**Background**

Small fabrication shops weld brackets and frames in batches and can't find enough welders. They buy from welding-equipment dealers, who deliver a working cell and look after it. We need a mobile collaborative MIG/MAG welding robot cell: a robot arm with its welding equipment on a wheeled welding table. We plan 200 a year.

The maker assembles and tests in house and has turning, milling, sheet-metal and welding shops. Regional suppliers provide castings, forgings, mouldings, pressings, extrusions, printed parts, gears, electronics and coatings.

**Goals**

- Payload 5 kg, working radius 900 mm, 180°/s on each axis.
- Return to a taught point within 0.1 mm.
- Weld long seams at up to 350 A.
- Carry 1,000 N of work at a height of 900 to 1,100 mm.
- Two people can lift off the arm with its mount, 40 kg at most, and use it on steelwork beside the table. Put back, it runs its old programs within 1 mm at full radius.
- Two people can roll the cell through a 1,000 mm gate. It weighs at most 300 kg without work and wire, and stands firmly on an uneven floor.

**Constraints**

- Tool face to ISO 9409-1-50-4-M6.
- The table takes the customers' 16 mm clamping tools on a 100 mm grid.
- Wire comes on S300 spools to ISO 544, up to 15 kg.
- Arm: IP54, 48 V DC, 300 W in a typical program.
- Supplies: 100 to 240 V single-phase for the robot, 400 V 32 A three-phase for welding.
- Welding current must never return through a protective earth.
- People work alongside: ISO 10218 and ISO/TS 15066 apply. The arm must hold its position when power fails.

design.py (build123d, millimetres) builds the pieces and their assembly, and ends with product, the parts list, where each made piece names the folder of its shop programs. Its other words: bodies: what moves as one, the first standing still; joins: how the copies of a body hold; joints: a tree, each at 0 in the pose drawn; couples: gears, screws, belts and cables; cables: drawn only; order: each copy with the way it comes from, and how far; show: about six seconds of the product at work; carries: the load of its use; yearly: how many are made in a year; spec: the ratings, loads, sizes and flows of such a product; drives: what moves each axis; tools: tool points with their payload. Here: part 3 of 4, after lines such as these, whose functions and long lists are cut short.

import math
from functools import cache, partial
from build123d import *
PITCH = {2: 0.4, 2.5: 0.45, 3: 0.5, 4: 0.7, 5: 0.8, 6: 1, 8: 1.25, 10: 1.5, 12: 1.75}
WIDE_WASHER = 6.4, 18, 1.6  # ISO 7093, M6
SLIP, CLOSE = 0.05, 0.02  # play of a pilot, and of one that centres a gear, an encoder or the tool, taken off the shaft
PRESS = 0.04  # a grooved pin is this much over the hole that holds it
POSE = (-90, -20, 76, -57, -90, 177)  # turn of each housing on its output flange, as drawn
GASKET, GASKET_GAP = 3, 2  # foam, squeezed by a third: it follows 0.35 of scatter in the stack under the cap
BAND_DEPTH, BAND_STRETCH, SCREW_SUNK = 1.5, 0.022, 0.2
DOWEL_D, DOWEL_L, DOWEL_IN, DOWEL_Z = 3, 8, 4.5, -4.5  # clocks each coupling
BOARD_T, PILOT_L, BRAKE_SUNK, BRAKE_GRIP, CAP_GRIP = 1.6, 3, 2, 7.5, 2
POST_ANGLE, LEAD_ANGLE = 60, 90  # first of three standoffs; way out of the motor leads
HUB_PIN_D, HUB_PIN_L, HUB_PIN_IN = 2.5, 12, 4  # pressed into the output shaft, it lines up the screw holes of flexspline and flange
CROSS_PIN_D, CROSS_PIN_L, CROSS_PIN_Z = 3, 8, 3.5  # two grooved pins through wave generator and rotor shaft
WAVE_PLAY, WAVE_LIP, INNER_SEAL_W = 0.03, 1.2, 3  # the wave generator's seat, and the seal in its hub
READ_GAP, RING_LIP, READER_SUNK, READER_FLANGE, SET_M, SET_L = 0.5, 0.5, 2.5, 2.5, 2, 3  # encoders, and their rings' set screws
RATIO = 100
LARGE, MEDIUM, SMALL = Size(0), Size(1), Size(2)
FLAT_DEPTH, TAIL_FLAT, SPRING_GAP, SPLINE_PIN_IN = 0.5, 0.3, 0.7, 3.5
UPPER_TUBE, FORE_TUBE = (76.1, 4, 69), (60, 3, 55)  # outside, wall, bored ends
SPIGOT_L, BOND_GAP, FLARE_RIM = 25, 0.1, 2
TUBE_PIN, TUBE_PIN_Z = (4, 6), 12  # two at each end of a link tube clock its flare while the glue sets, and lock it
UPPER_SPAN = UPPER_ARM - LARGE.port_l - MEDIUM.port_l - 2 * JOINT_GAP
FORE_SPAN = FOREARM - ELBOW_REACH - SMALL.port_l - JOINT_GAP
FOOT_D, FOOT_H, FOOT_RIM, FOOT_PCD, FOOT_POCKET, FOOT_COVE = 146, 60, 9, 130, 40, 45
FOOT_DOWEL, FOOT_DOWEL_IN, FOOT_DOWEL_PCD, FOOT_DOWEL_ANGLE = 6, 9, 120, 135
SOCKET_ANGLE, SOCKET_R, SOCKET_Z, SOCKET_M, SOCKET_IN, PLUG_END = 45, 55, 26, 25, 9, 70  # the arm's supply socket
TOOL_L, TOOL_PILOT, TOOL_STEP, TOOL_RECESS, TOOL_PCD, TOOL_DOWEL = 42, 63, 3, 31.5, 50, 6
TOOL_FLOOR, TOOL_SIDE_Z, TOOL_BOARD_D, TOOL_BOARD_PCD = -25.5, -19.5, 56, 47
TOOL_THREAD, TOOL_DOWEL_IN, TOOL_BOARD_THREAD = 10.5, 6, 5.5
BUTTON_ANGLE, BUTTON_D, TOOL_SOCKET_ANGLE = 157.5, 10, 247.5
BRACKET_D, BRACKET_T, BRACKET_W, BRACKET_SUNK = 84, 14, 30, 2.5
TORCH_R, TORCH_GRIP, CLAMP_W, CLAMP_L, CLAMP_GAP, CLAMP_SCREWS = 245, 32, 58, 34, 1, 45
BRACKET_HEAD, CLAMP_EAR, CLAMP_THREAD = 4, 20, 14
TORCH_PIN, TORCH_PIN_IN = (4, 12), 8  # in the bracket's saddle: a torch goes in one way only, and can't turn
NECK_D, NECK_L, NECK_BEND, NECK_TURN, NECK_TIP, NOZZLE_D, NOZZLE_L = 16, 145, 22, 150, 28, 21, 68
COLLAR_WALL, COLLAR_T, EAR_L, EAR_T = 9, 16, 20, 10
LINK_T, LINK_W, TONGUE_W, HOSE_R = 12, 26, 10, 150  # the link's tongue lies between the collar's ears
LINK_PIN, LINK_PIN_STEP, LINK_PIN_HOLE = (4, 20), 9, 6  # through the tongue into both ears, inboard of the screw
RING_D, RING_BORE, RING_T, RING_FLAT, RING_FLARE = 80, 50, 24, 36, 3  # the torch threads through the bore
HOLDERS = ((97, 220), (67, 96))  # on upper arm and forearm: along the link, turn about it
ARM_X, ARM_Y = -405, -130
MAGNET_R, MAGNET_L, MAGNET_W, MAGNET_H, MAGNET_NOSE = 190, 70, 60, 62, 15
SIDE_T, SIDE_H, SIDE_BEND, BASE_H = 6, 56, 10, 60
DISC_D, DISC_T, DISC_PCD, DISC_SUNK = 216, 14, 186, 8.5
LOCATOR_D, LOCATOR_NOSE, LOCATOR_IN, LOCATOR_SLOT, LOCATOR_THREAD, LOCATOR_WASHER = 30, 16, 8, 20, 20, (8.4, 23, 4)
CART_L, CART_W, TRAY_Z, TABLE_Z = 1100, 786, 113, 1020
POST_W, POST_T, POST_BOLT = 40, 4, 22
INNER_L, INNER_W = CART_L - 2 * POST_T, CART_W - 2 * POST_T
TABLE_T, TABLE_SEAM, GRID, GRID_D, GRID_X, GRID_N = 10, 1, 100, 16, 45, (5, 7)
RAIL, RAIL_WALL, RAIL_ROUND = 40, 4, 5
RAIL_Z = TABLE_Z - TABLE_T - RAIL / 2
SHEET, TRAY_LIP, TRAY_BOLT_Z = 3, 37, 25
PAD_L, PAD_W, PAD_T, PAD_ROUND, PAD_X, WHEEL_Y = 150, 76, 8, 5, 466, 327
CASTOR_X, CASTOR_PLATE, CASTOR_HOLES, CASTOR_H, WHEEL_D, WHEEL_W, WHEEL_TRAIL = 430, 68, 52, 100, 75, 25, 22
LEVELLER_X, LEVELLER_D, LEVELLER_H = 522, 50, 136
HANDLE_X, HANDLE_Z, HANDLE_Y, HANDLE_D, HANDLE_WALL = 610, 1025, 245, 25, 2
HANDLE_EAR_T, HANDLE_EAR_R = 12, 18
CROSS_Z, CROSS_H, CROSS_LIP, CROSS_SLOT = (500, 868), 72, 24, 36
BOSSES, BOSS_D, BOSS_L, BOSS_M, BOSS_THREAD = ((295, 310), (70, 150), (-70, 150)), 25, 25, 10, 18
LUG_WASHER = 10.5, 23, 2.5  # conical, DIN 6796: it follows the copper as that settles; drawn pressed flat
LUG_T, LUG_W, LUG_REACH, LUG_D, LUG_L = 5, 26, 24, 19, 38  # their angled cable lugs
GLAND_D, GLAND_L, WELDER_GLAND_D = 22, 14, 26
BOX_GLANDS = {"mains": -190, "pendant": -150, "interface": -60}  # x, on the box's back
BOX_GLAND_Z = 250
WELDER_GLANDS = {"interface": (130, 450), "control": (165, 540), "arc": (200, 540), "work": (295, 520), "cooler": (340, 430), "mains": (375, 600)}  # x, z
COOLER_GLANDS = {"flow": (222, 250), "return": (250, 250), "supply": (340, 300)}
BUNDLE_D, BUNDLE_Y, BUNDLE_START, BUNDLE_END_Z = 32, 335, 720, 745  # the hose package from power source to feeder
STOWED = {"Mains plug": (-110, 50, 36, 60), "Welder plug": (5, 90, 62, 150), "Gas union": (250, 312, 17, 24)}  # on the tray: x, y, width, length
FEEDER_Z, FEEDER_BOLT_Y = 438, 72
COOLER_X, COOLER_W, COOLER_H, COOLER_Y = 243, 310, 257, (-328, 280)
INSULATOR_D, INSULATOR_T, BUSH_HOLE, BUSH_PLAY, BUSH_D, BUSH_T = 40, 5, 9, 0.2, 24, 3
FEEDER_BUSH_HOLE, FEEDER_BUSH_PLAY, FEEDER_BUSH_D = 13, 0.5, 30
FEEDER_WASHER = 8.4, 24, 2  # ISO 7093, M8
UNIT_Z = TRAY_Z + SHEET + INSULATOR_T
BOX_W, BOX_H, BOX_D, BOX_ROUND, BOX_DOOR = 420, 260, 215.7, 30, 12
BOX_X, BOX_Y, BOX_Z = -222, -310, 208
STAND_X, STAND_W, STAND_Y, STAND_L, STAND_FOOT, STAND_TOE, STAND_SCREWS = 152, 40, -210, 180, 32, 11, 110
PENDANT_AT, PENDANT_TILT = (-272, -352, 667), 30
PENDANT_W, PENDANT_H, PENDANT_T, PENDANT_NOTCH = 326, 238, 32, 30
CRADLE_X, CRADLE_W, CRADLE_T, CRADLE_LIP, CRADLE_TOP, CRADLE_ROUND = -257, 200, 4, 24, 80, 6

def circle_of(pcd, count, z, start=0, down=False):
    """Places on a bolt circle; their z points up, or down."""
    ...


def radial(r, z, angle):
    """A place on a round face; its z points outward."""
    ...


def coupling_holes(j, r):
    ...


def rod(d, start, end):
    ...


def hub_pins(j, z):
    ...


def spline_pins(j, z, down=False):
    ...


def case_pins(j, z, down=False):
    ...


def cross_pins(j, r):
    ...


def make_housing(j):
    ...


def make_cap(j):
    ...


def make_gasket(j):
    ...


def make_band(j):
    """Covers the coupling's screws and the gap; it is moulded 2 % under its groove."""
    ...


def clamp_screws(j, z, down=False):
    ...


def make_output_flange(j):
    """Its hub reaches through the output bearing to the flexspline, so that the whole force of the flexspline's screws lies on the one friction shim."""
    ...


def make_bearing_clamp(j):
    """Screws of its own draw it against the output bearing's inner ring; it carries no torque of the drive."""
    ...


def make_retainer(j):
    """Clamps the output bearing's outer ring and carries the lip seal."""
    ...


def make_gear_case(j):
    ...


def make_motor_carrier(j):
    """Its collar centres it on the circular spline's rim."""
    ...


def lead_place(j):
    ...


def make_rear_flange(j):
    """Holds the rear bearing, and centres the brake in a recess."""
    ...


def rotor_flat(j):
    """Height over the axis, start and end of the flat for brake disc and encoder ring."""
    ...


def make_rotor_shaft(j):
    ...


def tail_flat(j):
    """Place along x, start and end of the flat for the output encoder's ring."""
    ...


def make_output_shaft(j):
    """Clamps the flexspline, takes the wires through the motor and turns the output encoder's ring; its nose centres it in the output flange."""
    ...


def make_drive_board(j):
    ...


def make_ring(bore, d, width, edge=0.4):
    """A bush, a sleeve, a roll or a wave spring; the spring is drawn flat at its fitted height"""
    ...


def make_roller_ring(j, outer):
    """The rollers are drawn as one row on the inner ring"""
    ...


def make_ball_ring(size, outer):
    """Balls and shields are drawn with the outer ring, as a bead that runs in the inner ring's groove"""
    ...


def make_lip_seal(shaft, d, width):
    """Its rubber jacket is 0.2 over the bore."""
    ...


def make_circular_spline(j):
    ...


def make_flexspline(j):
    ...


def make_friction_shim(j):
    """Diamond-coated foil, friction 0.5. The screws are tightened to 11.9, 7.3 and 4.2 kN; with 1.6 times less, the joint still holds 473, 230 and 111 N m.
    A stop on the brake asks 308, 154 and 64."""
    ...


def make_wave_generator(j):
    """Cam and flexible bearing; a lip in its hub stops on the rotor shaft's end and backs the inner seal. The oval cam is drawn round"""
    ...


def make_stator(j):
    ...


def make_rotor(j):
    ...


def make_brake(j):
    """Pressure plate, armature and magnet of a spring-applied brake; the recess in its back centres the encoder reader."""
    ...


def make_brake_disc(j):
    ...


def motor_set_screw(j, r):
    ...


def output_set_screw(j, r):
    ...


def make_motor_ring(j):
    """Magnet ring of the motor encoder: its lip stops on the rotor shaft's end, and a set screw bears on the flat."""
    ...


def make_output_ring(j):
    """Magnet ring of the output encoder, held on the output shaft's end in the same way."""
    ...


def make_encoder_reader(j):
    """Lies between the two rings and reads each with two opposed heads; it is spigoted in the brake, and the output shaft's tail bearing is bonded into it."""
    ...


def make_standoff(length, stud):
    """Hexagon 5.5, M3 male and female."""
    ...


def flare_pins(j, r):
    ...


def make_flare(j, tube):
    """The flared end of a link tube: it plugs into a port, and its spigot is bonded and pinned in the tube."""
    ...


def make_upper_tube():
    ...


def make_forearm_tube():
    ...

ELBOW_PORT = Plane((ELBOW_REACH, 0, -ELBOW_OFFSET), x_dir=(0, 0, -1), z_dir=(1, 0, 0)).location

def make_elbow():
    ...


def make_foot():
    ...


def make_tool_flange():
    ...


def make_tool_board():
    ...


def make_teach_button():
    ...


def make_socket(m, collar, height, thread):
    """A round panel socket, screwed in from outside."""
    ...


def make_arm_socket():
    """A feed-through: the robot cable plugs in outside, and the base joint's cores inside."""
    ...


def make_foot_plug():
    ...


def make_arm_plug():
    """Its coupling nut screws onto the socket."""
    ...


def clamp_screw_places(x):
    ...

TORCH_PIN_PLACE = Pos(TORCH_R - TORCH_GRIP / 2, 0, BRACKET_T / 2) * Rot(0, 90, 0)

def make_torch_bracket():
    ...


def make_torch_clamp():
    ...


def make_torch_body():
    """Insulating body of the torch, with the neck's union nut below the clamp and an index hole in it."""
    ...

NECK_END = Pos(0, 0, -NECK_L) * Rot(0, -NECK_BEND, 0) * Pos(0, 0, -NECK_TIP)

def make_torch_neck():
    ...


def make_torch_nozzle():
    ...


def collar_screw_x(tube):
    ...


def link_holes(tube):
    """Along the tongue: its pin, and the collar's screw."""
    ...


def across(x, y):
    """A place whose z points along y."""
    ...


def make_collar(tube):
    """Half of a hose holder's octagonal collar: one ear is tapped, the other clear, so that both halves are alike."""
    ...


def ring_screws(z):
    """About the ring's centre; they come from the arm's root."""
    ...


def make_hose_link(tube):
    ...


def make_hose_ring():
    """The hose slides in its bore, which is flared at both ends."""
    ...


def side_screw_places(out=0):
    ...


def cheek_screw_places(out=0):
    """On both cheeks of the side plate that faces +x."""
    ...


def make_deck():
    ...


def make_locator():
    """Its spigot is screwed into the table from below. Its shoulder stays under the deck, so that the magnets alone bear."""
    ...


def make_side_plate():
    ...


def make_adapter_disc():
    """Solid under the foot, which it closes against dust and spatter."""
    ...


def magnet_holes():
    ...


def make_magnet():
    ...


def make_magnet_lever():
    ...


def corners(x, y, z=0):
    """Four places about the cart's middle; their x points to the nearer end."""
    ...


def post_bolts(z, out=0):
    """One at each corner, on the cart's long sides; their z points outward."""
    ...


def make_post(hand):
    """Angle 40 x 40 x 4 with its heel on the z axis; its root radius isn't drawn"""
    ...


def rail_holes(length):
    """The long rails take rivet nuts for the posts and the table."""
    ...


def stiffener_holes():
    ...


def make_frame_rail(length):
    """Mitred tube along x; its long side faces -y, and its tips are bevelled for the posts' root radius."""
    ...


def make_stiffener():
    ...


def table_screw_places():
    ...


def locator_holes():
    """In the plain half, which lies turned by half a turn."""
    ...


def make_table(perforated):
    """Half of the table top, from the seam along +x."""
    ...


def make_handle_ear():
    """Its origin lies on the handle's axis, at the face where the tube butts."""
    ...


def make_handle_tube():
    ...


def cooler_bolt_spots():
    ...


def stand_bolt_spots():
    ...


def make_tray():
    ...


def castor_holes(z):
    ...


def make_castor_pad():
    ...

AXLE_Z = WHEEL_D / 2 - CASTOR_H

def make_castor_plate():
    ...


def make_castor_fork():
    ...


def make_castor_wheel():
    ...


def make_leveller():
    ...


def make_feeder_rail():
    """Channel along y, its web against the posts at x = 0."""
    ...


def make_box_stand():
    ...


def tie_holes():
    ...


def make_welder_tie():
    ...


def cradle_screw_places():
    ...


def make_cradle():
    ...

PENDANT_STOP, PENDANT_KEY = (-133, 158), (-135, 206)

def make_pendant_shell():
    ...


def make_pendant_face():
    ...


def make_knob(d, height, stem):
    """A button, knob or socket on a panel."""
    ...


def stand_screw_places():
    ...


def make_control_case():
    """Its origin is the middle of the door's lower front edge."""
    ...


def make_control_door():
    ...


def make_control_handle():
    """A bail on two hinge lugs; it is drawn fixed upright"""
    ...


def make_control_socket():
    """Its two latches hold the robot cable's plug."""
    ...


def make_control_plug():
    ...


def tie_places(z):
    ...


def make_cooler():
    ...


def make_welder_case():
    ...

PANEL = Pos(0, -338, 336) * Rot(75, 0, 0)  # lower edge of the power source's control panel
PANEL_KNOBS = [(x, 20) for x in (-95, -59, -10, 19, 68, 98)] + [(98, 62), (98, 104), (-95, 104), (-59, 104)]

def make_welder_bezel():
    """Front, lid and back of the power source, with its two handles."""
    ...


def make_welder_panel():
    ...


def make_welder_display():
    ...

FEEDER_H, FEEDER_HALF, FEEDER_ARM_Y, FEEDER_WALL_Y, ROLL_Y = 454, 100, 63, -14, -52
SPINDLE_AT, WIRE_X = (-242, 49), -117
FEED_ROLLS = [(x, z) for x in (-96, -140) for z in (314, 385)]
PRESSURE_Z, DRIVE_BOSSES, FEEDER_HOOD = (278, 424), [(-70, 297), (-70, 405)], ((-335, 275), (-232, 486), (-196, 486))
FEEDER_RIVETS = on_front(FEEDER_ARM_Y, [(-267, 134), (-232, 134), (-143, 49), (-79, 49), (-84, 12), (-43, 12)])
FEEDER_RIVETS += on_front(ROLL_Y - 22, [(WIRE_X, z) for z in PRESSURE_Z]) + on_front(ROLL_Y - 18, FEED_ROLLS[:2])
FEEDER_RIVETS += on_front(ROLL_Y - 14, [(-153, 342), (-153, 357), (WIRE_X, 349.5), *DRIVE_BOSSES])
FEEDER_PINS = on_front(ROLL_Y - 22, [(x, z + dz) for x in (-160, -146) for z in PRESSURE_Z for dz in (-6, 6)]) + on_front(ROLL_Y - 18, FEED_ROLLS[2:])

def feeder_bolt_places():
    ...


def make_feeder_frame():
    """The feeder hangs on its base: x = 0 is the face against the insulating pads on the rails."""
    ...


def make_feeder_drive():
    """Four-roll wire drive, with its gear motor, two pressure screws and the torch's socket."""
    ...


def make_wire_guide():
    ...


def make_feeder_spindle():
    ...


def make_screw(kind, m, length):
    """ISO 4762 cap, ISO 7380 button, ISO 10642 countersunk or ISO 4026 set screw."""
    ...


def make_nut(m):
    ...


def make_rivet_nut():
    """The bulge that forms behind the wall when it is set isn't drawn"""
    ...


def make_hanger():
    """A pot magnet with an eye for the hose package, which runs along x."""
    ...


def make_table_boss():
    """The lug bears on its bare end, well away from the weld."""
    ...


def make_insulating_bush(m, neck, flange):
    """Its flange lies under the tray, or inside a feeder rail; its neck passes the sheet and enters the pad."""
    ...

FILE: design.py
@cache
def make_lug():
    """Its palm lies on z = 0 round the screw; its barrel stands beside the head."""
    with BuildPart() as lug:
        with BuildSketch():
            SlotCenterPoint((0, -LUG_REACH / 2), (0, 0), LUG_W)
            Circle(LUG_WASHER[0] / 2, mode=Mode.SUBTRACT)
        extrude(amount=LUG_T)
        add(rod(LUG_D, (0, -LUG_REACH, 0), (0, -LUG_REACH, LUG_L)))
    return lug.part


@cache
def make_stowed_plug(width, length):
    """It lies on a flat of its grip; its lead enters at y = 0."""
    with BuildPart() as plug:
        with BuildSketch(Plane.XZ):
            with Locations((0, width / 2)):
                RegularPolygon(width / 2, 6, major_radius=False)
        extrude(amount=0.7 * length)
        add(rod(0.9 * width, (0, 0, width / 2), (0, -length, width / 2)))
    return plug.part


def make_dowel(d, length):
    return make_ring(0, d, length, 0.1 * d)


# ================================================================ where everything stands
def turn(angle):
    return Rot(0, 0, angle)


FLIP = Rot(180, 0, 0)
BASE = Pos(ARM_X, ARM_Y, TABLE_Z)
DISC = BASE * Pos(0, 0, BASE_H)
FOOT = DISC * Pos(0, 0, DISC_T)

# PORT[k] is the open end that takes joint k's output flange; HOUSING[k] is that joint's housing.
PORT, HOUSING = [None] * 6, [None] * 6
PORT[0] = FOOT * Pos(0, 0, FOOT_H)
HOUSING[0] = PORT[0] * turn(POSE[0])
PORT[1] = HOUSING[0] * LARGE.port
HOUSING[1] = PORT[1] * turn(POSE[1])
UPPER_ROOT = HOUSING[1] * LARGE.port
UPPER_TIP = UPPER_ROOT * Pos(0, 0, UPPER_SPAN) * FLIP
HOUSING[2] = UPPER_TIP * MEDIUM.port.inverse()
PORT[2] = HOUSING[2] * turn(POSE[2])
FORE_ROOT = PORT[2] * ELBOW_PORT
FORE_TIP = FORE_ROOT * Pos(0, 0, FORE_SPAN) * FLIP
HOUSING[3] = FORE_TIP * SMALL.port.inverse()
PORT[3] = HOUSING[3] * turn(POSE[3])
HOUSING[4] = PORT[3] * SMALL.port.inverse()
PORT[4] = HOUSING[4] * turn(POSE[4])
HOUSING[5] = PORT[4] * SMALL.port.inverse()
PORT[5] = TOOL = HOUSING[5] * turn(POSE[5])

AXES = ("base", "shoulder", "elbow", "wrist 1", "wrist 2", "wrist 3")
SIZE = (LARGE, LARGE, MEDIUM, SMALL, SMALL, SMALL)
LINKS = ("cart", "turret", "upper arm", "forearm", "wrist link 1", "wrist link 2", "tool")
HOUSING_LINK = [LINKS[k] for k in (1, 2, 2, 3, 4, 5)]  # base and shoulder stand on their output flanges
OUTPUT_LINK = [LINKS[k] for k in (0, 1, 3, 4, 5, 6)]
TUBE_ENDS = ((LARGE, UPPER_ROOT, "upper arm"), (MEDIUM, UPPER_TIP, "upper arm"), (SMALL, FORE_ROOT, "forearm"), (SMALL, FORE_TIP, "forearm"))

BRACKET = TOOL * Pos(0, 0, BRACKET_SUNK - TOOL_L - BRACKET_T)
CLAMP = BRACKET * Pos(TORCH_R, 0, 0)
TORCH = CLAMP * Pos(0, 0, BRACKET_T / 2)
NECK = TORCH * turn(NECK_TURN)
HOLDER = [root * Pos(0, 0, along) * turn(angle) for root, (along, angle) in zip((UPPER_ROOT, FORE_ROOT), HOLDERS)]
MAGNETS = [BASE * turn(120 * k) * Pos(MAGNET_R, 0) for k in range(3)]
SIDES = [BASE * turn(60 + 120 * k) for k in range(3)]
TRAY = Pos(0, 0, TRAY_Z)
TABLES = [Pos(0, 0, TABLE_Z - TABLE_T) * turn(angle) for angle in (0, 180)]
POSTS = [Pos(sx * CART_L / 2, sy * CART_W / 2, TRAY_Z) * turn(90 * k) for k, (sx, sy) in enumerate(((-1, -1), (1, -1), (1, 1), (-1, 1)))]
LONG_RAILS = [turn(a) * Pos(0, (RAIL - INNER_W) / 2, RAIL_Z) for a in (0, 180)]
STIFFENERS = [Pos(x, 0, RAIL_Z) * turn(90) for x in (CRADLE_X, 0)]
RIVET_NUTS = [rail * place for rail in LONG_RAILS for place in rail_holes(INNER_L)] + [STIFFENERS[0] * place for place in stiffener_holes()]
LOCATORS = [TABLES[1] * hole for hole in locator_holes()]
BOSS_PLACES = [Pos(x, y, TABLE_Z - TABLE_T) * FLIP for x, y in BOSSES]
LUGS = [boss * Pos(0, 0, BOSS_L) for boss in BOSS_PLACES]
HANGERS = [Pos(x, BUNDLE_Y, RAIL_Z - RAIL / 2) for x in (0, CRADLE_X)]
BOX_BACK, WELDER_BACK, REARWARD = BOX_Y + BOX_D, COOLER_Y[1], Rot(-90, 0, 0)
CASTORS = corners(CASTOR_X, WHEEL_Y, TRAY_Z - PAD_T)
WHEELS = [castor * Pos(WHEEL_TRAIL, 0, AXLE_Z) * Rot(90, 0, 0) for castor in CASTORS]
FEEDER = Pos(-CART_L / 2 - SHEET - INSULATOR_T, 0, FEEDER_Z)
COOLER = Pos(COOLER_X, 0, UNIT_Z)
WELDER = COOLER * Pos(0, 0, COOLER_H)
TIES = [WELDER * place for place in tie_places(0)]
BOX = Pos(BOX_X, BOX_Y, BOX_Z)
BOX_SIDE = BOX * Pos(-BOX_W / 2, BOX_D / 2, 56)
PENDANT = Pos(*PENDANT_AT) * Rot(90 - PENDANT_TILT, 0, 0)
CRADLE = Pos(CRADLE_X - PENDANT_AT[0], 0, 0) * PENDANT
RAIL_BOLTS = [Pos(-CART_L / 2 - SHEET, side * (CART_W / 2 - POST_BOLT), z) * Rot(0, -90, 0) for z in CROSS_Z for side in (-1, 1)]
FLOOR_HOLES = [Pos(*spot, TRAY_Z) for spot in cooler_bolt_spots() + stand_bolt_spots()]
FEEDER_HOLES = [FEEDER * place * Pos(0, 0, INSULATOR_T + SHEET) for place in feeder_bolt_places()]  # inside the rails; their z points into the cart

# name: standard, thread, length, link, places
SCREWS = {
    "Castor screw": ("ISO4762", 6, 10, "cart", [castor * hole * FLIP for castor in CASTORS for hole in castor_holes(-3)]),
    "Tray bolt": ("ISO7380", 6, 16, "cart", post_bolts(TRAY_Z + TRAY_BOLT_Z)),
    "Frame bolt": ("ISO7380", 6, 20, "cart", post_bolts(RAIL_Z, WIDE_WASHER[2])),
    "Floor bolt": ("ISO4762", 6, 25, "cart", [hole * Pos(0, 0, 2 * SHEET + INSULATOR_T) for hole in FLOOR_HOLES]),
    "Stand screw": ("ISO4762", 6, 12, "cart", [BOX * place * Pos(0, 0, SHEET) for place in stand_screw_places()]),
    "Table screw": ("ISO10642", 6, 25, "cart", [table * place * Pos(0, 0, -0.1) for table in TABLES for place in table_screw_places()]),
    "Lug screw": ("ISO4762", BOSS_M, 20, "cart", [lug * Pos(0, 0, LUG_T + LUG_WASHER[2]) for lug in LUGS]),
    "Tie screw": ("ISO7380", 6, 12, "cart", [tie * place for tie in TIES for place in tie_holes()]),
    "Rail bolt": ("ISO4762", 8, 20, "cart", RAIL_BOLTS),
    "Feeder bolt": ("ISO4762", 8, 25, "cart", [hole * Pos(0, 0, BUSH_T + FEEDER_WASHER[2]) for hole in FEEDER_HOLES]),
    "Cradle screw": ("ISO7380", 6, 20, "cart", [CRADLE * place for place in cradle_screw_places()]),
    "Deck screw": ("ISO10642", 4, 16, "cart", [side * place for side in SIDES for place in side_screw_places(SIDE_T - 0.1)]),
    "Locator screw": ("ISO4762", 8, 20, "cart", [peg * Pos(0, 0, -TABLE_T - LOCATOR_WASHER[2]) * FLIP for peg in LOCATORS]),
    "Magnet screw": ("ISO7380", 6, 16, "cart", [side * place for side in SIDES for place in cheek_screw_places(SIDE_T)]),
    "Disc bolt": ("ISO4762", 8, 16, "cart", [DISC * place for place in circle_of(DISC_PCD, 6, DISC_T - DISC_SUNK, 30)]),
    "Foot bolt": ("ISO4762", 8, 20, "cart", [FOOT * place for place in circle_of(FOOT_PCD, 4, FOOT_RIM)]),
    "Tool board screw": ("ISO4762", 2.5, 6, "tool", [TOOL * place for place in circle_of(TOOL_BOARD_PCD, 2, TOOL_FLOOR + BOARD_T, 90)]),
    "Bracket screw": ("ISO4762", 6, 16, "tool", [BRACKET * place for place in circle_of(TOOL_PCD, 4, BRACKET_HEAD, 45, down=True)]),
    "Clamp screw": ("ISO4762", 5, 30, "tool", [CLAMP * place for place in clamp_screw_places(CLAMP_GAP / 2 + CLAMP_EAR)]),
}
for name, link, holder, tube in zip(("Upper", "Forearm"), LINKS[2:], HOLDER, (UPPER_TUBE, FORE_TUBE)):
    SCREWS[f"{name} collar screw"] = ("ISO4762", 5, 30, link, [holder * turn(a) * across(collar_screw_x(tube), TONGUE_W / 2 + EAR_T) for a in (0, 180)])
    SCREWS[f"{name} ring screw"] = ("ISO7380", 4, 16, link, [holder * Pos(HOSE_R, 0) * place for place in ring_screws(-RING_T / 2)])
TUBE_PINS = [frame * place for (j, frame, _), tube in zip(TUBE_ENDS, (UPPER_TUBE, UPPER_TUBE, FORE_TUBE, FORE_TUBE))
             for place in flare_pins(j, tube[0] / 2 - TUBE_PIN[1] - 0.1)]
LINK_PINS = [holder * across(link_holes(tube)[0], -LINK_PIN[1] / 2) for holder, tube in zip(HOLDER, (UPPER_TUBE, FORE_TUBE))]
NUTS = {
    "Tray nut": (6, [place * Pos(0, 0, -POST_T - SHEET) * FLIP for place in SCREWS["Tray bolt"][4]]),
    "Floor nut": (6, [hole * Pos(0, 0, -BUSH_T - WIDE_WASHER[2]) * FLIP for hole in FLOOR_HOLES]),
    "Rail nut": (8, [place * Pos(0, 0, -POST_T - SHEET) * FLIP for place in RAIL_BOLTS]),
    "Leveller nut": (12, [place * FLIP for place in corners(LEVELLER_X, WHEEL_Y, TRAY_Z - PAD_T)]),
}


def up(z):
    return [Pos(0, 0, z)]


@cache
def joint_parts(j):
    """Each part of a joint: what carries it (housing, output or rotor), what builds it and its places there."""
    here, rings = [Location()], (("inner ring", False, "rotor"), ("outer ring", True, "housing"))
    return {
        "housing": ("housing", partial(make_housing, j), here),
        "gasket": ("housing", partial(make_gasket, j), [j.rim_plane.location * Pos(0, 0, -GASKET_GAP)]),
        "cap": ("housing", partial(make_cap, j), here),
        "retainer": ("housing", partial(make_retainer, j), here),
        "gear case": ("housing", partial(make_gear_case, j), here),
        "motor carrier": ("housing", partial(make_motor_carrier, j), here),
        "rear flange": ("housing", partial(make_rear_flange, j), here),
        "drive board": ("housing", partial(make_drive_board, j), up(j.board_z)),
        "output flange": ("output", partial(make_output_flange, j), here),
        "bearing clamp": ("output", partial(make_bearing_clamp, j), here),
        "output shaft": ("output", partial(make_output_shaft, j), here),
        "rotor shaft": ("rotor", partial(make_rotor_shaft, j), here),
        "roller inner ring": ("output", partial(make_roller_ring, j, False), up(j.roller_z)),
        "roller outer ring": ("housing", partial(make_roller_ring, j, True), up(j.roller_z)),
        "lip seal": ("housing", partial(make_lip_seal, *j.lip_seal), up(0.5)),
        "circular spline": ("housing", partial(make_circular_spline, j), here),
        "flexspline": ("output", partial(make_flexspline, j), here),
        "wave generator": ("rotor", partial(make_wave_generator, j), here),
        "shaft seal": ("housing", partial(make_lip_seal, j.ball[0], *j.shaft_seal), [Pos(0, 0, j.seal_z + j.shaft_seal[1]) * FLIP]),
        "inner seal": ("rotor", partial(make_lip_seal, j.tube[1], j.inner_seal, INNER_SEAL_W), [Pos(0, 0, j.wave_z - WAVE_LIP) * FLIP]),
        **{f"ball {name}": (carrier, partial(make_ball_ring, j.ball, outer), up(j.front_ball_z) + up(j.rear_ball_z)) for name, outer, carrier in rings},
        "tail inner ring": ("output", partial(make_ball_ring, j.tail, False), up(j.reader_z)),
        "tail outer ring": ("housing", partial(make_ball_ring, j.tail, True), up(j.reader_z)),
        "wave spring": ("housing", partial(make_ring, j.ball[1] - 5, j.ball[1] - 0.5, SPRING_GAP, 0), up(j.spring_z)),
        "stator": ("housing", partial(make_stator, j), here),
        "rotor": ("rotor", partial(make_rotor, j), here),
        "brake": ("housing", partial(make_brake, j), here),
        "brake disc": ("rotor", partial(make_brake_disc, j), here),
        "motor encoder ring": ("rotor", partial(make_motor_ring, j), here),
        "output encoder ring": ("output", partial(make_output_ring, j), here),
        "encoder reader": ("housing", partial(make_encoder_reader, j), here),
        "cable sleeve": ("output", partial(make_ring, j.tube[0] - 1, j.tube[0] - SLIP, j.shaft_end - j.boss_head_z, 0), up(j.boss_head_z)),
        "lead bush": ("housing", partial(make_ring, j.lead_hole - 1, j.lead_hole, j.brake_z - j.carrier_end, 0), [lead_place(j) * Pos(0, 0, j.carrier_end - j.rear_z)]),
        "friction shim": ("output", partial(make_friction_shim, j), up(j.hub_end)),
        "hub pin": ("output", partial(make_dowel, HUB_PIN_D, HUB_PIN_L), hub_pins(j, j.hub_pin_z)),
        "cross pin": ("rotor", partial(make_dowel, CROSS_PIN_D + PRESS, CROSS_PIN_L), cross_pins(j, j.shaft_bore / 2 + 0.1)),
        "spline pin": ("housing", partial(make_dowel, *j.spline_pin), spline_pins(j, j.motor_z + SPLINE_PIN_IN - j.spline_pin[1])),
        "case pin": ("housing", partial(make_dowel, *j.case_pin), case_pins(j, j.seat_z - j.case_pin[1] / 2)),
        "board standoff": ("housing", partial(make_standoff, j.standoff, 10), circle_of(j.post_pcd, 3, j.rear_z, POST_ANGLE)),
        "cap standoff": ("housing", partial(make_standoff, j.cap_post, 6), circle_of(j.post_pcd, 3, j.board_top, POST_ANGLE)),
        **{role: (carrier, partial(make_screw, *screw), places) for role, (carrier, screw, places) in joint_screws(j).items()},
        "band": ("output", partial(make_band, j), here),
        "dowel": ("output", partial(make_dowel, DOWEL_D, DOWEL_L), [radial((j.port_bore - SLIP) / 2 - DOWEL_IN, DOWEL_Z, 0)]),
    }


def joint_screws(j):
    return {
        "coupling screw": ("output", ("ISO10642", j.m, j.radial_screw), coupling_holes(j, j.groove_d / 2 - SCREW_SUNK)),
        "flexspline screw": ("output", ("ISO4762", *j.boss_screw[:2]), circle_of(j.boss_pcd, j.boss_screw[2], j.boss_head_z, down=True)),
        "bearing screw": ("output", ("ISO4762", *j.clamp_screw[:2]), clamp_screws(j, j.clamp_head_z, down=True)),
        "retainer screw": ("housing", ("ISO4762", j.m, j.retainer_screw), circle_of(j.retainer_pcd, j.screws, j.head_z, down=True)),
        "spline screw": ("housing", ("ISO4762", *j.spline_screw[:2]), circle_of(j.spline_pcd, j.spline_screw[2], j.spline_head_z, down=True)),
        "set screw": ("rotor", ("ISO4026", SET_M, SET_L), [motor_set_screw(j, rotor_flat(j)[0] + SET_L)]),
        "output set screw": ("output", ("ISO4026", SET_M, SET_L), [output_set_screw(j, SET_L - tail_flat(j)[0])]),
        "rear screw": ("housing", ("ISO4762", 3, 10), circle_of(j.post_pcd, 3, j.rear_z)),
        "brake screw": ("housing", ("ISO4762", 3, 12), circle_of(j.brake_pcd, 3, j.brake_z + BRAKE_GRIP)),
        "reader screw": ("housing", ("ISO4762", 3, 8), circle_of(j.brake_pcd, 3, j.brake_end + READER_FLANGE, POST_ANGLE)),
        "cap screw": ("housing", ("ISO4762", 3, 6), circle_of(j.post_pcd, 3, j.cap_seat + CAP_GRIP, POST_ANGLE)),
    }


COUPLING_PARTS = ("band", "dowel", "coupling screw")  # the tube ends have these too


def stations(j, role):
    """Frame and link of each set of this part, in the order of its copies."""
    carrier = joint_parts(j)[role][0]
    own = [((PORT if carrier == "output" else HOUSING)[k], {"output": OUTPUT_LINK[k], "housing": HOUSING_LINK[k], "rotor": f"{AXES[k]} rotor"}[carrier])
           for k in range(6) if SIZE[k] is j]
    return own + [(frame, link) for size, frame, link in TUBE_ENDS if size is j and role in COUPLING_PARTS]


def placed(piece, places):
    return [place * piece for place in places]


def fitted(j, role):
    _, build, places = joint_parts(j)[role]
    return placed(build(), [frame * place for frame, _ in stations(j, role) for place in places])


def screws(name):
    return placed(make_screw(*SCREWS[name][:3]), SCREWS[name][4])


def stowed(name):
    x, y, width, length = STOWED[name]
    return Pos(x, y, TRAY_Z + SHEET) * make_stowed_plug(width, length)


def nuts(name):
    return placed(make_nut(NUTS[name][0]), NUTS[name][1])


if __name__ == "__main__":
    assembly = Compound(children=[
        TRAY * make_tray(),  # Tray-1
        *placed(make_castor_pad(), corners(PAD_X, WHEEL_Y, TRAY_Z - PAD_T)),  # Castor pad
        *placed(make_castor_plate(), CASTORS),  # Castor plate
        *placed(make_castor_fork(), CASTORS),  # Castor fork
        *placed(make_castor_wheel(), WHEELS),  # Castor wheel
        *placed(make_leveller(), corners(LEVELLER_X, WHEEL_Y)),  # Levelling foot
        *placed(make_post(0), POSTS[0::2]),  # Left-hand post
        *placed(make_post(1), POSTS[1::2]),  # Right-hand post
        *placed(make_frame_rail(INNER_L), LONG_RAILS),  # Long rail
        *placed(make_frame_rail(INNER_W), [turn(a) * Pos(0, (RAIL - INNER_L) / 2, RAIL_Z) for a in (90, 270)]),  # End rail
        *placed(make_stiffener(), STIFFENERS),  # Stiffener
        *placed(make_rivet_nut(), RIVET_NUTS),  # Rivet nut
        *placed(make_handle_ear(), [Pos(HANDLE_X, side * HANDLE_Y + HANDLE_EAR_T / 2, HANDLE_Z) * Rot(90, 0, 0) for side in (-1, 1)]),  # Handle ear
        Pos(HANDLE_X, HANDLE_Y - HANDLE_EAR_T / 2, HANDLE_Z) * Rot(90, 0, 0) * make_handle_tube(),  # Handle tube-1
        TABLES[0] * make_table(True),  # Perforated table-1
        TABLES[1] * make_table(False),  # Plain table-1
        *placed(make_feeder_rail(), [Pos(-CART_L / 2, 0, z) for z in CROSS_Z]),  # Feeder rail
        *placed(make_box_stand(), [Pos(BOX_X + side * STAND_X, STAND_Y, UNIT_Z) for side in (-1, 1)]),  # Box stand
        *placed(make_ring(BUSH_HOLE, INSULATOR_D, INSULATOR_T), [hole * Pos(0, 0, SHEET) for hole in FLOOR_HOLES]),  # Insulating pad
        *placed(make_insulating_bush(6, BUSH_HOLE - BUSH_PLAY, BUSH_D), FLOOR_HOLES),  # Insulating bush
        *placed(make_ring(*WIDE_WASHER, 0), [hole * Pos(0, 0, -BUSH_T) * FLIP for hole in FLOOR_HOLES]),  # Floor washer
        *placed(make_ring(FEEDER_BUSH_HOLE, INSULATOR_D, INSULATOR_T), [hole * Pos(0, 0, -SHEET) * FLIP for hole in FEEDER_HOLES]),  # Feeder pad
        *placed(make_insulating_bush(8, FEEDER_BUSH_HOLE - FEEDER_BUSH_PLAY, FEEDER_BUSH_D), [hole * FLIP for hole in FEEDER_HOLES]),  # Feeder bush
        *placed(make_ring(*FEEDER_WASHER, 0), [hole * Pos(0, 0, BUSH_T) for hole in FEEDER_HOLES]),  # Feeder washer
        *placed(make_ring(*WIDE_WASHER, 0), post_bolts(RAIL_Z)),  # Frame washer
        *placed(make_welder_tie(), TIES),  # Welder tie
        CRADLE * make_cradle(),  # Pendant cradle-1
        PENDANT * make_pendant_shell(),  # Pendant shell-1
        PENDANT * make_pendant_face(),  # Pendant face-1
        PENDANT * Pos(*PENDANT_STOP, PENDANT_T) * make_knob(34, 22, 22),  # Stop button-1
        PENDANT * Pos(*PENDANT_KEY, PENDANT_T) * make_knob(17, 4, 17),  # Pendant power button-1
        BOX * make_control_case(),  # Control case-1
        BOX * make_control_door(),  # Control door-1
        BOX * Pos(0, BOX_D / 2, BOX_H) * make_control_handle(),  # Control handle-1
        BOX_SIDE * make_control_socket(),  # Control socket-1
        BOX_SIDE * make_control_plug(),  # Control plug-1
        COOLER * make_cooler(),  # Cooler-1
        WELDER * make_welder_case(),  # Welder case-1
        WELDER * make_welder_bezel(),  # Welder bezel-1
        WELDER * PANEL * make_welder_panel(),  # Welder panel-1
        *placed(make_welder_display(), [WELDER * PANEL * Pos(x, 120, 2) for x in (-14, 53)]),  # Welder display
        *placed(make_knob(14, 8, 14), [WELDER * PANEL * Pos(x, y, 2) for x, y in PANEL_KNOBS]),  # Welder knob
        *placed(make_knob(30, 6, 30), [WELDER * Pos(x, -342, 268) * Rot(90, 0, 0) for x in (-97, 103)]),  # Welder socket
        *placed(make_table_boss(), BOSS_PLACES),  # Table boss
        *placed(make_lug(), LUGS),  # Cable lug
        *placed(make_ring(*LUG_WASHER, 0), [lug * Pos(0, 0, LUG_T) for lug in LUGS]),  # Lug washer
        *placed(make_knob(GLAND_D, GLAND_L, GLAND_D), [Pos(x, BOX_BACK, BOX_GLAND_Z) * REARWARD for x in BOX_GLANDS.values()]),  # Control gland
        *placed(make_knob(WELDER_GLAND_D, GLAND_L, WELDER_GLAND_D), [Pos(x, WELDER_BACK, z) * REARWARD for x, z in WELDER_GLANDS.values()]),  # Welder gland
        *placed(make_knob(GLAND_D, GLAND_L, GLAND_D), [Pos(x, WELDER_BACK, z) * REARWARD for x, z in COOLER_GLANDS.values()]),  # Cooler gland
        FEEDER * Pos(0, 0, BUNDLE_END_Z - FEEDER_Z) * Rot(0, 90, 0) * make_knob(BUNDLE_D + 14, GLAND_L, BUNDLE_D + 14),  # Feeder gland-1
        *placed(make_hanger(), HANGERS),  # Hose hanger magnet
        stowed("Mains plug"),  # Mains plug-1
        stowed("Welder plug"),  # Welder plug-1
        stowed("Gas union"),  # Gas union-1
        FEEDER * make_feeder_frame(),  # Feeder frame-1
        FEEDER * make_feeder_drive(),  # Feeder drive-1
        FEEDER * Pos(SPINDLE_AT[0], FEEDER_ARM_Y, SPINDLE_AT[1]) * Rot(90, 0, 0) * make_feeder_spindle(),  # Feeder spindle-1
        *placed(make_ring(10, 37, 14, 1.5), [FEEDER * Pos(x, ROLL_Y, z) * Rot(90, 0, 0) for x, z in FEED_ROLLS]),  # Feed roll
        *placed(make_knob(9, 3, 9), [FEEDER * place for place in FEEDER_RIVETS]),  # Feeder rivet
        *placed(make_knob(5, 2, 5), [FEEDER * place for place in FEEDER_PINS]),  # Feeder pin
        FEEDER * Pos(WIRE_X, ROLL_Y - 10, PRESSURE_Z[0] + 10) * make_knob(8, 14, 8),  # Wire nozzle-1
        FEEDER * Pos(WIRE_X, ROLL_Y - 10, 268) * FLIP * make_wire_guide(),  # Wire guide-1
        *placed(make_magnet(), MAGNETS),  # Magnet
        *placed(make_magnet_lever(), MAGNETS),  # Magnet lever
        *placed(make_locator(), LOCATORS),  # Locator
        *placed(make_ring(*LOCATOR_WASHER, 0), [peg * Pos(0, 0, -TABLE_T) * FLIP for peg in LOCATORS]),  # Locator washer
        BASE * make_deck(),  # Deck-1
        *placed(make_side_plate(), SIDES),  # Side plate
        DISC * make_adapter_disc(),  # Adapter disc-1
        *placed(make_dowel(FOOT_DOWEL, 16), [FOOT * place for place in circle_of(FOOT_DOWEL_PCD, 2, -FOOT_DOWEL_IN, FOOT_DOWEL_ANGLE)]),  # Foot dowel
        FOOT * make_foot(),  # Foot-1
        FOOT * radial(SOCKET_R, SOCKET_Z, SOCKET_ANGLE) * make_arm_socket(),  # Arm socket-1
        FOOT * radial(SOCKET_R, SOCKET_Z, SOCKET_ANGLE) * make_foot_plug(),  # Foot plug-1
        FOOT * radial(SOCKET_R, SOCKET_Z, SOCKET_ANGLE) * make_arm_plug(),  # Arm plug-1
        UPPER_ROOT * make_flare(LARGE, UPPER_TUBE),  # Large flare-1
        UPPER_ROOT * Pos(0, 0, FLARE_RIM + LARGE.flare) * make_upper_tube(),  # Upper arm tube-1
        UPPER_TIP * make_flare(MEDIUM, UPPER_TUBE),  # Medium flare-1
        PORT[2] * make_elbow(),  # Elbow fitting-1
        *placed(make_flare(SMALL, FORE_TUBE), [FORE_ROOT, FORE_TIP]),  # Small flare
        FORE_ROOT * Pos(0, 0, FLARE_RIM + SMALL.flare) * make_forearm_tube(),  # Forearm tube-1
        *placed(make_dowel(*TUBE_PIN), TUBE_PINS),  # Tube pin
        TOOL * make_tool_flange(),  # Tool flange-1
        TOOL * Pos(0, 0, TOOL_FLOOR) * make_tool_board(),  # Tool board-1
        TOOL * radial(SMALL.port_d / 2, TOOL_SIDE_Z, BUTTON_ANGLE) * make_teach_button(),  # Teach button-1
        TOOL * radial(SMALL.port_d / 2, TOOL_SIDE_Z, TOOL_SOCKET_ANGLE) * make_socket(8, 11, 6, 8),  # Tool socket-1
        TOOL * Pos(TOOL_PCD / 2, 0, TOOL_DOWEL_IN - TOOL_L - 12) * make_dowel(TOOL_DOWEL, 12),  # Tool dowel-1
        BRACKET * make_torch_bracket(),  # Torch bracket-1
        BRACKET * TORCH_PIN_PLACE * Pos(0, 0, -TORCH_PIN_IN) * make_dowel(*TORCH_PIN),  # Torch pin-1
        CLAMP * make_torch_clamp(),  # Torch clamp-1
        TORCH * make_torch_body(),  # Torch body-1
        NECK * make_torch_neck(),  # Torch neck-1
        NECK * NECK_END * make_torch_nozzle(),  # Torch nozzle-1
        *placed(make_collar(UPPER_TUBE), [HOLDER[0] * turn(a) for a in (0, 180)]),  # Upper collar
        *placed(make_collar(FORE_TUBE), [HOLDER[1] * turn(a) for a in (0, 180)]),  # Forearm collar
        HOLDER[0] * make_hose_link(UPPER_TUBE),  # Upper hose link-1
        HOLDER[1] * make_hose_link(FORE_TUBE),  # Forearm hose link-1
        *placed(make_dowel(*LINK_PIN), LINK_PINS),  # Link pin
        *placed(make_hose_ring(), [holder * Pos(HOSE_R, 0) for holder in HOLDER]),  # Hose ring
        *screws("Castor screw"),  # Castor screw
        *screws("Tray bolt"),  # Tray bolt
        *screws("Frame bolt"),  # Frame bolt
        *screws("Floor bolt"),  # Floor bolt
        *screws("Stand screw"),  # Stand screw
        *screws("Table screw"),  # Table screw
        *screws("Lug screw"),  # Lug screw
        *screws("Tie screw"),  # Tie screw
        *screws("Rail bolt"),  # Rail bolt
        *screws("Feeder bolt"),  # Feeder bolt
        *screws("Cradle screw"),  # Cradle screw
        *screws("Deck screw"),  # Deck screw
        *screws("Locator screw"),  # Locator screw
        *screws("Magnet screw"),  # Magnet screw
        *screws("Disc bolt"),  # Disc bolt
        *screws("Foot bolt"),  # Foot bolt
        *screws("Tool board screw"),  # Tool board screw
        *screws("Bracket screw"),  # Bracket screw
        *screws("Clamp screw"),  # Clamp screw
        *screws("Upper collar screw"),  # Upper collar screw
        *screws("Upper ring screw"),  # Upper ring screw
        *screws("Forearm collar screw"),  # Forearm collar screw
        *screws("Forearm ring screw"),  # Forearm ring screw
        *nuts("Tray nut"),  # Tray nut
        *nuts("Floor nut"),  # Floor nut
        *nuts("Rail nut"),  # Rail nut
        *nuts("Leveller nut"),  # Leveller nut
        *fitted(LARGE, "housing"),  # Large housing
        *fitted(LARGE, "gasket"),  # Large gasket
        *fitted(LARGE, "cap"),  # Large cap
        *fitted(LARGE, "retainer"),  # Large retainer
        *fitted(LARGE, "gear case"),  # Large gear case
        *fitted(LARGE, "motor carrier"),  # Large motor carrier
        *fitted(LARGE, "rear flange"),  # Large rear flange
        *fitted(LARGE, "drive board"),  # Large drive board
        *fitted(LARGE, "output flange"),  # Large output flange
        *fitted(LARGE, "bearing clamp"),  # Large bearing clamp
        *fitted(LARGE, "output shaft"),  # Large output shaft
        *fitted(LARGE, "rotor shaft"),  # Large rotor shaft
        *fitted(LARGE, "roller inner ring"),  # Large roller inner ring
        *fitted(LARGE, "roller outer ring"),  # Large roller outer ring
        *fitted(LARGE, "lip seal"),  # Large lip seal
        *fitted(LARGE, "circular spline"),  # Large circular spline
        *fitted(LARGE, "flexspline"),  # Large flexspline
        *fitted(LARGE, "wave generator"),  # Large wave generator
        *fitted(LARGE, "shaft seal"),  # Large shaft seal
        *fitted(LARGE, "inner seal"),  # Large inner seal
        *fitted(LARGE, "ball inner ring"),  # Large ball inner ring
        *fitted(LARGE, "ball outer ring"),  # Large ball outer ring
        *fitted(LARGE, "tail inner ring"),  # Large tail inner ring
        *fitted(LARGE, "tail outer ring"),  # Large tail outer ring
        *fitted(LARGE, "wave spring"),  # Large wave spring
        *fitted(LARGE, "stator"),  # Large stator
        *fitted(LARGE, "rotor"),  # Large rotor
        *fitted(LARGE, "brake"),  # Large brake
        *fitted(LARGE, "brake disc"),  # Large brake disc
        *fitted(LARGE, "motor encoder ring"),  # Large motor encoder ring
        *fitted(LARGE, "output encoder ring"),  # Large output encoder ring
        *fitted(LARGE, "encoder reader"),  # Large encoder reader
        *fitted(LARGE, "cable sleeve"),  # Large cable sleeve
        *fitted(LARGE, "lead bush"),  # Large lead bush
        *fitted(LARGE, "friction shim"),  # Large friction shim
        *fitted(LARGE, "hub pin"),  # Large hub pin

        *fitted(LARGE, "cross pin"),  # Large cross pin
        *fitted(LARGE, "spline pin"),  # Large spline pin
        *fitted(LARGE, "case pin"),  # Large case pin
        *fitted(LARGE, "board standoff"),  # Large board standoff
        *fitted(LARGE, "cap standoff"),  # Large cap standoff
        *fitted(LARGE, "band"),  # Large band
        *fitted(LARGE, "dowel"),  # Large dowel
        *fitted(LARGE, "coupling screw"),  # Large coupling screw
        *fitted(LARGE, "flexspline screw"),  # Large flexspline screw
        *fitted(LARGE, "bearing screw"),  # Large bearing screw
        *fitted(LARGE, "retainer screw"),  # Large retainer screw
        *fitted(LARGE, "spline screw"),  # Large spline screw
        *fitted(LARGE, "set screw"),  # Large set screw
        *fitted(LARGE, "output set screw"),  # Large output set screw
        *fitted(LARGE, "rear screw"),  # Large rear screw
        *fitted(LARGE, "brake screw"),  # Large brake screw
        *fitted(LARGE, "reader screw"),  # Large reader screw
        *fitted(LARGE, "cap screw"),  # Large cap screw
        *fitted(MEDIUM, "housing"),  # Medium housing
        *fitted(MEDIUM, "gasket"),  # Medium gasket
        *fitted(MEDIUM, "cap"),  # Medium cap
        *fitted(MEDIUM, "retainer"),  # Medium retainer
        *fitted(MEDIUM, "gear case"),  # Medium gear case
        *fitted(MEDIUM, "motor carrier"),  # Medium motor carrier
        *fitted(MEDIUM, "rear flange"),  # Medium rear flange
        *fitted(MEDIUM, "drive board"),  # Medium drive board
        *fitted(MEDIUM, "output flange"),  # Medium output flange
        *fitted(MEDIUM, "bearing clamp"),  # Medium bearing clamp
        *fitted(MEDIUM, "output shaft"),  # Medium output shaft
        *fitted(MEDIUM, "rotor shaft"),  # Medium rotor shaft
        *fitted(MEDIUM, "roller inner ring"),  # Medium roller inner ring
        *fitted(MEDIUM, "roller outer ring"),  # Medium roller outer ring
        *fitted(MEDIUM, "lip seal"),  # Medium lip seal
        *fitted(MEDIUM, "circular spline"),  # Medium circular spline
        *fitted(MEDIUM, "flexspline"),  # Medium flexspline
        *fitted(MEDIUM, "wave generator"),  # Medium wave generator
        *fitted(MEDIUM, "shaft seal"),  # Medium shaft seal
        *fitted(MEDIUM, "inner seal"),  # Medium inner seal
        *fitted(MEDIUM, "ball inner ring"),  # Medium ball inner ring
        *fitted(MEDIUM, "ball outer ring"),  # Medium ball outer ring
        *fitted(MEDIUM, "tail inner ring"),  # Medium tail inner ring
        *fitted(MEDIUM, "tail outer ring"),  # Medium tail outer ring
        *fitted(MEDIUM, "wave spring"),  # Medium wave spring
        *fitted(MEDIUM, "stator"),  # Medium stator
        *fitted(MEDIUM, "rotor"),  # Medium rotor
        *fitted(MEDIUM, "brake"),  # Medium brake
        *fitted(MEDIUM, "brake disc"),  # Medium brake disc
        *fitted(MEDIUM, "motor encoder ring"),  # Medium motor encoder ring
        *fitted(MEDIUM, "output encoder ring"),  # Medium output encoder ring
        *fitted(MEDIUM, "encoder reader"),  # Medium encoder reader
        *fitted(MEDIUM, "cable sleeve"),  # Medium cable sleeve
        *fitted(MEDIUM, "lead bush"),  # Medium lead bush
        *fitted(MEDIUM, "friction shim"),  # Medium friction shim
        *fitted(MEDIUM, "hub pin"),  # Medium hub pin
        *fitted(MEDIUM, "cross pin"),  # Medium cross pin
        *fitted(MEDIUM, "spline pin"),  # Medium spline pin
        *fitted(MEDIUM, "case pin"),  # Medium case pin
        *fitted(MEDIUM, "board standoff"),  # Medium board standoff
        *fitted(MEDIUM, "cap standoff"),  # Medium cap standoff
        *fitted(MEDIUM, "band"),  # Medium band
        *fitted(MEDIUM, "dowel"),  # Medium dowel
        *fitted(MEDIUM, "coupling screw"),  # Medium coupling screw
        *fitted(MEDIUM, "flexspline screw"),  # Medium flexspline screw
        *fitted(MEDIUM, "bearing screw"),  # Medium bearing screw
        *fitted(MEDIUM, "retainer screw"),  # Medium retainer screw
        *fitted(MEDIUM, "spline screw"),  # Medium spline screw
        *fitted(MEDIUM, "set screw"),  # Medium set screw
        *fitted(MEDIUM, "output set screw"),  # Medium output set screw
        *fitted(MEDIUM, "rear screw"),  # Medium rear screw
        *fitted(MEDIUM, "brake screw"),  # Medium brake screw
        *fitted(MEDIUM, "reader screw"),  # Medium reader screw
        *fitted(MEDIUM, "cap screw"),  # Medium cap screw
        *fitted(SMALL, "housing"),  # Small housing
        *fitted(SMALL, "gasket"),  # Small gasket
        *fitted(SMALL, "cap"),  # Small cap
        *fitted(SMALL, "retainer"),  # Small retainer
        *fitted(SMALL, "gear case"),  # Small gear case
        *fitted(SMALL, "motor carrier"),  # Small motor carrier
        *fitted(SMALL, "rear flange"),  # Small rear flange
        *fitted(SMALL, "drive board"),  # Small drive board
        *fitted(SMALL, "output flange"),  # Small output flange
        *fitted(SMALL, "bearing clamp"),  # Small bearing clamp
        *fitted(SMALL, "output shaft"),  # Small output shaft
        *fitted(SMALL, "rotor shaft"),  # Small rotor shaft
        *fitted(SMALL, "roller inner ring"),  # Small roller inner ring
        *fitted(SMALL, "roller outer ring"),  # Small roller outer ring
        *fitted(SMALL, "lip seal"),  # Small lip seal
        *fitted(SMALL, "circular spline"),  # Small circular spline
        *fitted(SMALL, "flexspline"),  # Small flexspline
        *fitted(SMALL, "wave generator"),  # Small wave generator
        *fitted(SMALL, "shaft seal"),  # Small shaft seal
        *fitted(SMALL, "inner seal"),  # Small inner seal
        *fitted(SMALL, "ball inner ring"),  # Small ball inner ring
        *fitted(SMALL, "ball outer ring"),  # Small ball outer ring
        *fitted(SMALL, "tail inner ring"),  # Small tail inner ring
        *fitted(SMALL, "tail outer ring"),  # Small tail outer ring
        *fitted(SMALL, "wave spring"),  # Small wave spring
        *fitted(SMALL, "stator"),  # Small stator
        *fitted(SMALL, "rotor"),  # Small rotor
        *fitted(SMALL, "brake"),  # Small brake
        *fitted(SMALL, "brake disc"),  # Small brake disc
        *fitted(SMALL, "motor encoder ring"),  # Small motor encoder ring
        *fitted(SMALL, "output encoder ring"),  # Small output encoder ring
        *fitted(SMALL, "encoder reader"),  # Small encoder reader
        *fitted(SMALL, "cable sleeve"),  # Small cable sleeve
        *fitted(SMALL, "lead bush"),  # Small lead bush
        *fitted(SMALL, "friction shim"),  # Small friction shim
        *fitted(SMALL, "hub pin"),  # Small hub pin
        *fitted(SMALL, "cross pin"),  # Small cross pin
        *fitted(SMALL, "spline pin"),  # Small spline pin
        *fitted(SMALL, "case pin"),  # Small case pin
        *fitted(SMALL, "board standoff"),  # Small board standoff
        *fitted(SMALL, "cap standoff"),  # Small cap standoff
        *fitted(SMALL, "band"),  # Small band
        *fitted(SMALL, "dowel"),  # Small dowel
        *fitted(SMALL, "coupling screw"),  # Small coupling screw
        *fitted(SMALL, "flexspline screw"),  # Small flexspline screw
        *fitted(SMALL, "bearing screw"),  # Small bearing screw
        *fitted(SMALL, "retainer screw"),  # Small retainer screw
        *fitted(SMALL, "spline screw"),  # Small spline screw
        *fitted(SMALL, "set screw"),  # Small set screw
        *fitted(SMALL, "output set screw"),  # Small output set screw
        *fitted(SMALL, "rear screw"),  # Small rear screw
        *fitted(SMALL, "brake screw"),  # Small brake screw
        *fitted(SMALL, "reader screw"),  # Small reader screw
        *fitted(SMALL, "cap screw"),  # Small cap screw
    ])


# ================================================================ product
def xyz(v):
    return [round(c, 4) for c in v]


def spot(frame, *point):
    return xyz((frame * Pos(*point)).position)


def way(frame, *direction):
    return xyz(((frame * Pos(*direction)).position - frame.position).normalized())


def numbered(name, count, first=1):
    return [f"{name}-{n}" for n in range(first, first + count)]


def copies(j, role, station):
    """The names of a part's copies at one joint or tube end."""
    count = len(joint_parts(j)[role][2])
    return numbered(f"{j.name} {role}", count, station * count + 1)


def of(k, role):
    return copies(SIZE[k], role, k - SIZE.index(SIZE[k]))


def of_tube_end(n, role):
    j = TUBE_ENDS[n][0]
    return copies(j, role, SIZE.count(j) + n - [end[0] for end in TUBE_ENDS].index(j))


def made(name, material, finish, **more):
    return {name: {"folder": name.lower().replace(" ", "_").replace("-", "_"), "material": material, "finish": finish, **more}}


def bought(name, unit, finish, material, grams, **more):
    return {name: {"bought": unit, "finish": finish, "material": material, "grams": grams, **more}}


def threads(m, places, depth, male=False, pitch=None):
    return [{"male": male, "d": m, "pitch": pitch or PITCH[m], "from": spot(p, 0, 0, 0), "to": spot(p, 0, 0, -depth)} for p in places]


# The castings are A356-T6 and the gaskets closed-cell EPDM; the materials below name neither temper nor compound
ALU, CAST, SHAFT, STEEL = "aluminium 6061-T6", "aluminium A356", "alloy steel 42CrMo4", "mild steel S235"
ORANGE, BLACK, GREY, DARK, ANODISED = "#f39a35 paint", "#1f1f21 paint", "#4c4e51 paint", "#29292b plastic", "#1d1d1f anodised"
GRAMS = {  # catalogue masses: large, medium, small
    "roller inner ring": (130, 115, 70), "roller outer ring": (170, 155, 90), "circular spline": (175, 105, 65), "flexspline": (65, 45, 30),
    "wave generator": (185, 115, 75), "stator": (480, 245, 125), "rotor": (135, 80, 38), "brake": (290, 160, 105), "brake disc": (45, 28, 18),
    "motor encoder ring": (15, 14, 13), "output encoder ring": (9, 7, 6), "tail inner ring": (1.2, 1, 0.7), "tail outer ring": (2.3, 2, 1.2),
}


def joint_pieces(j):
    n, column = j.name, (LARGE, MEDIUM, SMALL).index(j)
    size = lambda numbers: " x ".join(f"{v:g}" for v in numbers)
    roller, gear = f"crossed roller bearing {size(j.roller)}", f"strain wave reducer set, size {j.gear}, {RATIO}:1"
    motor, brake = f"frameless servo motor {j.stator_d} x {j.stack}, 48 V {j.motor_w} W {j.motor_nm} Nm", f"spring-applied brake 24 V 6 W {j.brake_nm} Nm"
    encoder = f"dual magnetic absolute encoder 3.3 V, 19 bit, bore {j.tail[0]}, multi-turn by a Wiegand counter"
    tail = f"shielded ball bearing {j.tail_name}, {size(j.tail)}"
    unit = lambda role, what, finish="steel", **more: bought(f"{n} {role}", what, finish, "steel", GRAMS[role][column], **more)
    standoff = lambda role, length, stud: bought(f"{n} {role}", f"hexagon standoff M3 x {length:g}, male and female", "nickel", "steel", round(0.2 * length + 0.3, 1),
                                                 threads=threads(3, up(0), stud, male=True) + threads(3, up(length), 6))
    return {
        **made(f"{n} housing", CAST, ORANGE), **made(f"{n} cap", "ABS", DARK), **made(f"{n} gasket", "foam", "black rubber"),
        **made(f"{n} band", "rubber NBR", "black rubber"), **made(f"{n} drive board", "FR4", "green"),
        **made(f"{n} output flange", "aluminium 7075-T6", ANODISED), **made(f"{n} retainer", ALU, ANODISED), **made(f"{n} bearing clamp", SHAFT, "steel"),
        **{k: v for role in ("gear case", "motor carrier", "rear flange") for k, v in made(f"{n} {role}", ALU, "aluminium").items()},
        **made(f"{n} rotor shaft", SHAFT, "steel"), **made(f"{n} output shaft", SHAFT, "steel"),
        **unit("roller inner ring", roller), **unit("roller outer ring", roller), **unit("circular spline", gear), **unit("flexspline", gear),
        **unit("wave generator", gear), **unit("tail inner ring", tail), **unit("tail outer ring", tail),
        **unit("stator", motor, "copper"), **unit("rotor", motor, "nickel"), **unit("brake disc", brake),
        **unit("brake", brake, "blackened steel", threads=threads(3, circle_of(j.brake_pcd, 3, j.brake_end, POST_ANGLE), 6.5)),
        f"{n} ball inner ring": {"bought": f"BEARING {j.ball_name}"}, f"{n} ball outer ring": {"bought": f"BEARING {j.ball_name}"},
        **bought(f"{n} lip seal", f"shaft seal {size(j.lip_seal)} NBR", "black rubber", "rubber NBR", 6),
        **bought(f"{n} shaft seal", f"shaft seal {size((j.ball[0], *j.shaft_seal))} NBR", "black rubber", "rubber NBR", 2),
        **bought(f"{n} inner seal", f"shaft seal {size((j.tube[1], j.inner_seal, INNER_SEAL_W))} NBR", "black rubber", "rubber NBR", 1),
        # The reducer's thrust goes into the front bearing's shoulder or, backward, into the rear flange once this washer lies flat, after 0.2 mm.
        **bought(f"{n} wave spring", f"wave washer for a {j.ball[1]} mm bearing seat, 0.5 thick, {j.spring_free} free", "steel", "spring steel", 1),
        **bought(f"{n} friction shim", f"diamond friction shim for a size {j.gear} flexspline", "nickel", "spring steel", j.shim_grams),
        **bought(f"{n} cross pin", f"grooved pin ISO 8740, {CROSS_PIN_D} x {CROSS_PIN_L}", "steel", "steel", 0.4),
        **unit("motor encoder ring", encoder, "blackened steel", threads=threads(SET_M, [motor_set_screw(j, j.ring_d / 2)], (j.ring_d - j.ball[0]) / 2)),
        **unit("output encoder ring", encoder, "blackened steel", threads=threads(SET_M, [output_set_screw(j, j.ring_hub / 2)], (j.ring_hub - j.tail[0]) / 2)),
        **bought(f"{n} encoder reader", encoder, "black anodised", "aluminium", (32, 25, 18)[column]),
        **bought(f"{n} cable sleeve", f"polyamide tube {j.tube[0]:g} x 0.5", "white plastic", "PA6", 2),
        **bought(f"{n} lead bush", f"nylon grommet for a {j.lead_hole} mm hole", "white plastic", "PA6", 0.1),
        **standoff("board standoff", j.standoff, 10), **standoff("cap standoff", j.cap_post, 6),
        **{f"{n} {role} pin": {"bought": "ISO2338 {}x{}".format(*pin)} for role, pin in (("hub", (HUB_PIN_D, HUB_PIN_L)), ("spline", j.spline_pin), ("case", j.case_pin))},
        f"{n} dowel": {"bought": f"ISO2338 {DOWEL_D}x{DOWEL_L}"},
        **{f"{n} {role}": {"bought": "{} M{}x{}".format(*screw) + " 12.9" * (role in ("flexspline screw", "spline screw")), "finish": "blackened steel"}
           for role, (_, screw, _) in joint_screws(j).items()},
    }


CASTOR = "swivel castor 75 mm, polyurethane, 120 kg"
MAGNET = "switchable permanent magnet, 270 kg"
PENDANT_UNIT = "teach pendant 12 inch, 24 V, with two-channel stop button"
CONTROLLER = "robot control box 100-240 V, input held to 16 A, 300 W typical, 48 V 42 A out with a braking resistor, 16 + 16 digital and 4 + 4 analogue channels, PL d"
WELDER_UNIT = "three-phase MIG/MAG inverter power source with its own fan, output 31.5 V 350 A"
FEEDER_UNIT = "MIG/MAG feeder 24 V 80 W, four-roll drive"
COOLER_UNIT = "torch water cooler 230 V 260 W"
TORCH_UNIT = "robot MIG torch 350 A, 22 degree neck"
pieces = {
    **made("Tray", STEEL, GREY), **made("Castor pad", STEEL, GREY), **made("Left-hand post", STEEL, GREY), **made("Right-hand post", STEEL, GREY),
    **made("Long rail", STEEL, GREY), **made("End rail", STEEL, GREY), **made("Stiffener", STEEL, GREY), **made("Handle ear", STEEL, GREY),
    **made("Handle tube", STEEL, GREY), **made("Perforated table", STEEL, "blackened steel"), **made("Plain table", STEEL, "blackened steel"),
    **made("Feeder rail", STEEL, GREY), **made("Box stand", STEEL, BLACK), **made("Pendant cradle", STEEL, BLACK), **made("Welder tie", STEEL, BLACK),
    **made("Locator", SHAFT, "blackened steel"), **made("Deck", ALU, "aluminium"), **made("Side plate", "aluminium 5052-H32", "aluminium"), **made("Adapter disc", ALU, "aluminium"),
    **made("Foot", ALU, "aluminium"), **made("Elbow fitting", CAST, ORANGE), **made("Tool flange", ALU, "aluminium"), **made("Tool board", "FR4", "green"),
    **{k: v for name in ("Large flare", "Medium flare", "Small flare", "Upper arm tube", "Forearm tube", "Upper collar", "Forearm collar")
       for k, v in made(name, ALU, ANODISED).items()},
    **made("Torch bracket", ALU, "aluminium"), **made("Torch clamp", ALU, "aluminium"), **made("Upper hose link", ALU, "aluminium"),
    **made("Forearm hose link", ALU, "aluminium"), **made("Hose ring", "acetal (POM)", DARK),
    **joint_pieces(LARGE), **joint_pieces(MEDIUM), **joint_pieces(SMALL),
    **bought("Castor plate", CASTOR, "zinc steel", "steel", 160), **bought("Castor fork", CASTOR, "zinc steel", "steel", 170),
    **bought("Castor wheel", CASTOR, DARK, "TPU", 140),
    **bought("Levelling foot", f"levelling foot M12, {LEVELLER_D} mm pad", "chrome", "steel", 240, threads=threads(12, up(LEVELLER_H), 64, male=True)),
    **bought("Magnet", MAGNET, BLACK, "steel", 1900, threads=threads(6, magnet_holes(), 12)), **bought("Magnet lever", MAGNET, BLACK, "steel", 150),
    **bought("Pendant shell", PENDANT_UNIT, "#d8d9db plastic", "PC-ABS", 1150), **bought("Pendant face", PENDANT_UNIT, "#141416 plastic", "glass", 250),
    **bought("Stop button", PENDANT_UNIT, "#c8202c plastic", "PA6", 30), **bought("Pendant power button", PENDANT_UNIT, "chrome", "steel", 5),
    **bought("Control case", CONTROLLER, "#2e2f31 paint", "steel", 10500, threads=threads(6, stand_screw_places(), 12)),
    **bought("Control door", CONTROLLER, "#f6f7f7 paint", "steel", 1300), **bought("Control handle", CONTROLLER, DARK, "PA6", 90),
    **bought("Control socket", CONTROLLER, "#b4b6b8 paint", "aluminium", 90), **bought("Control plug", CONTROLLER, "#b4b6b8 paint", "aluminium", 130),
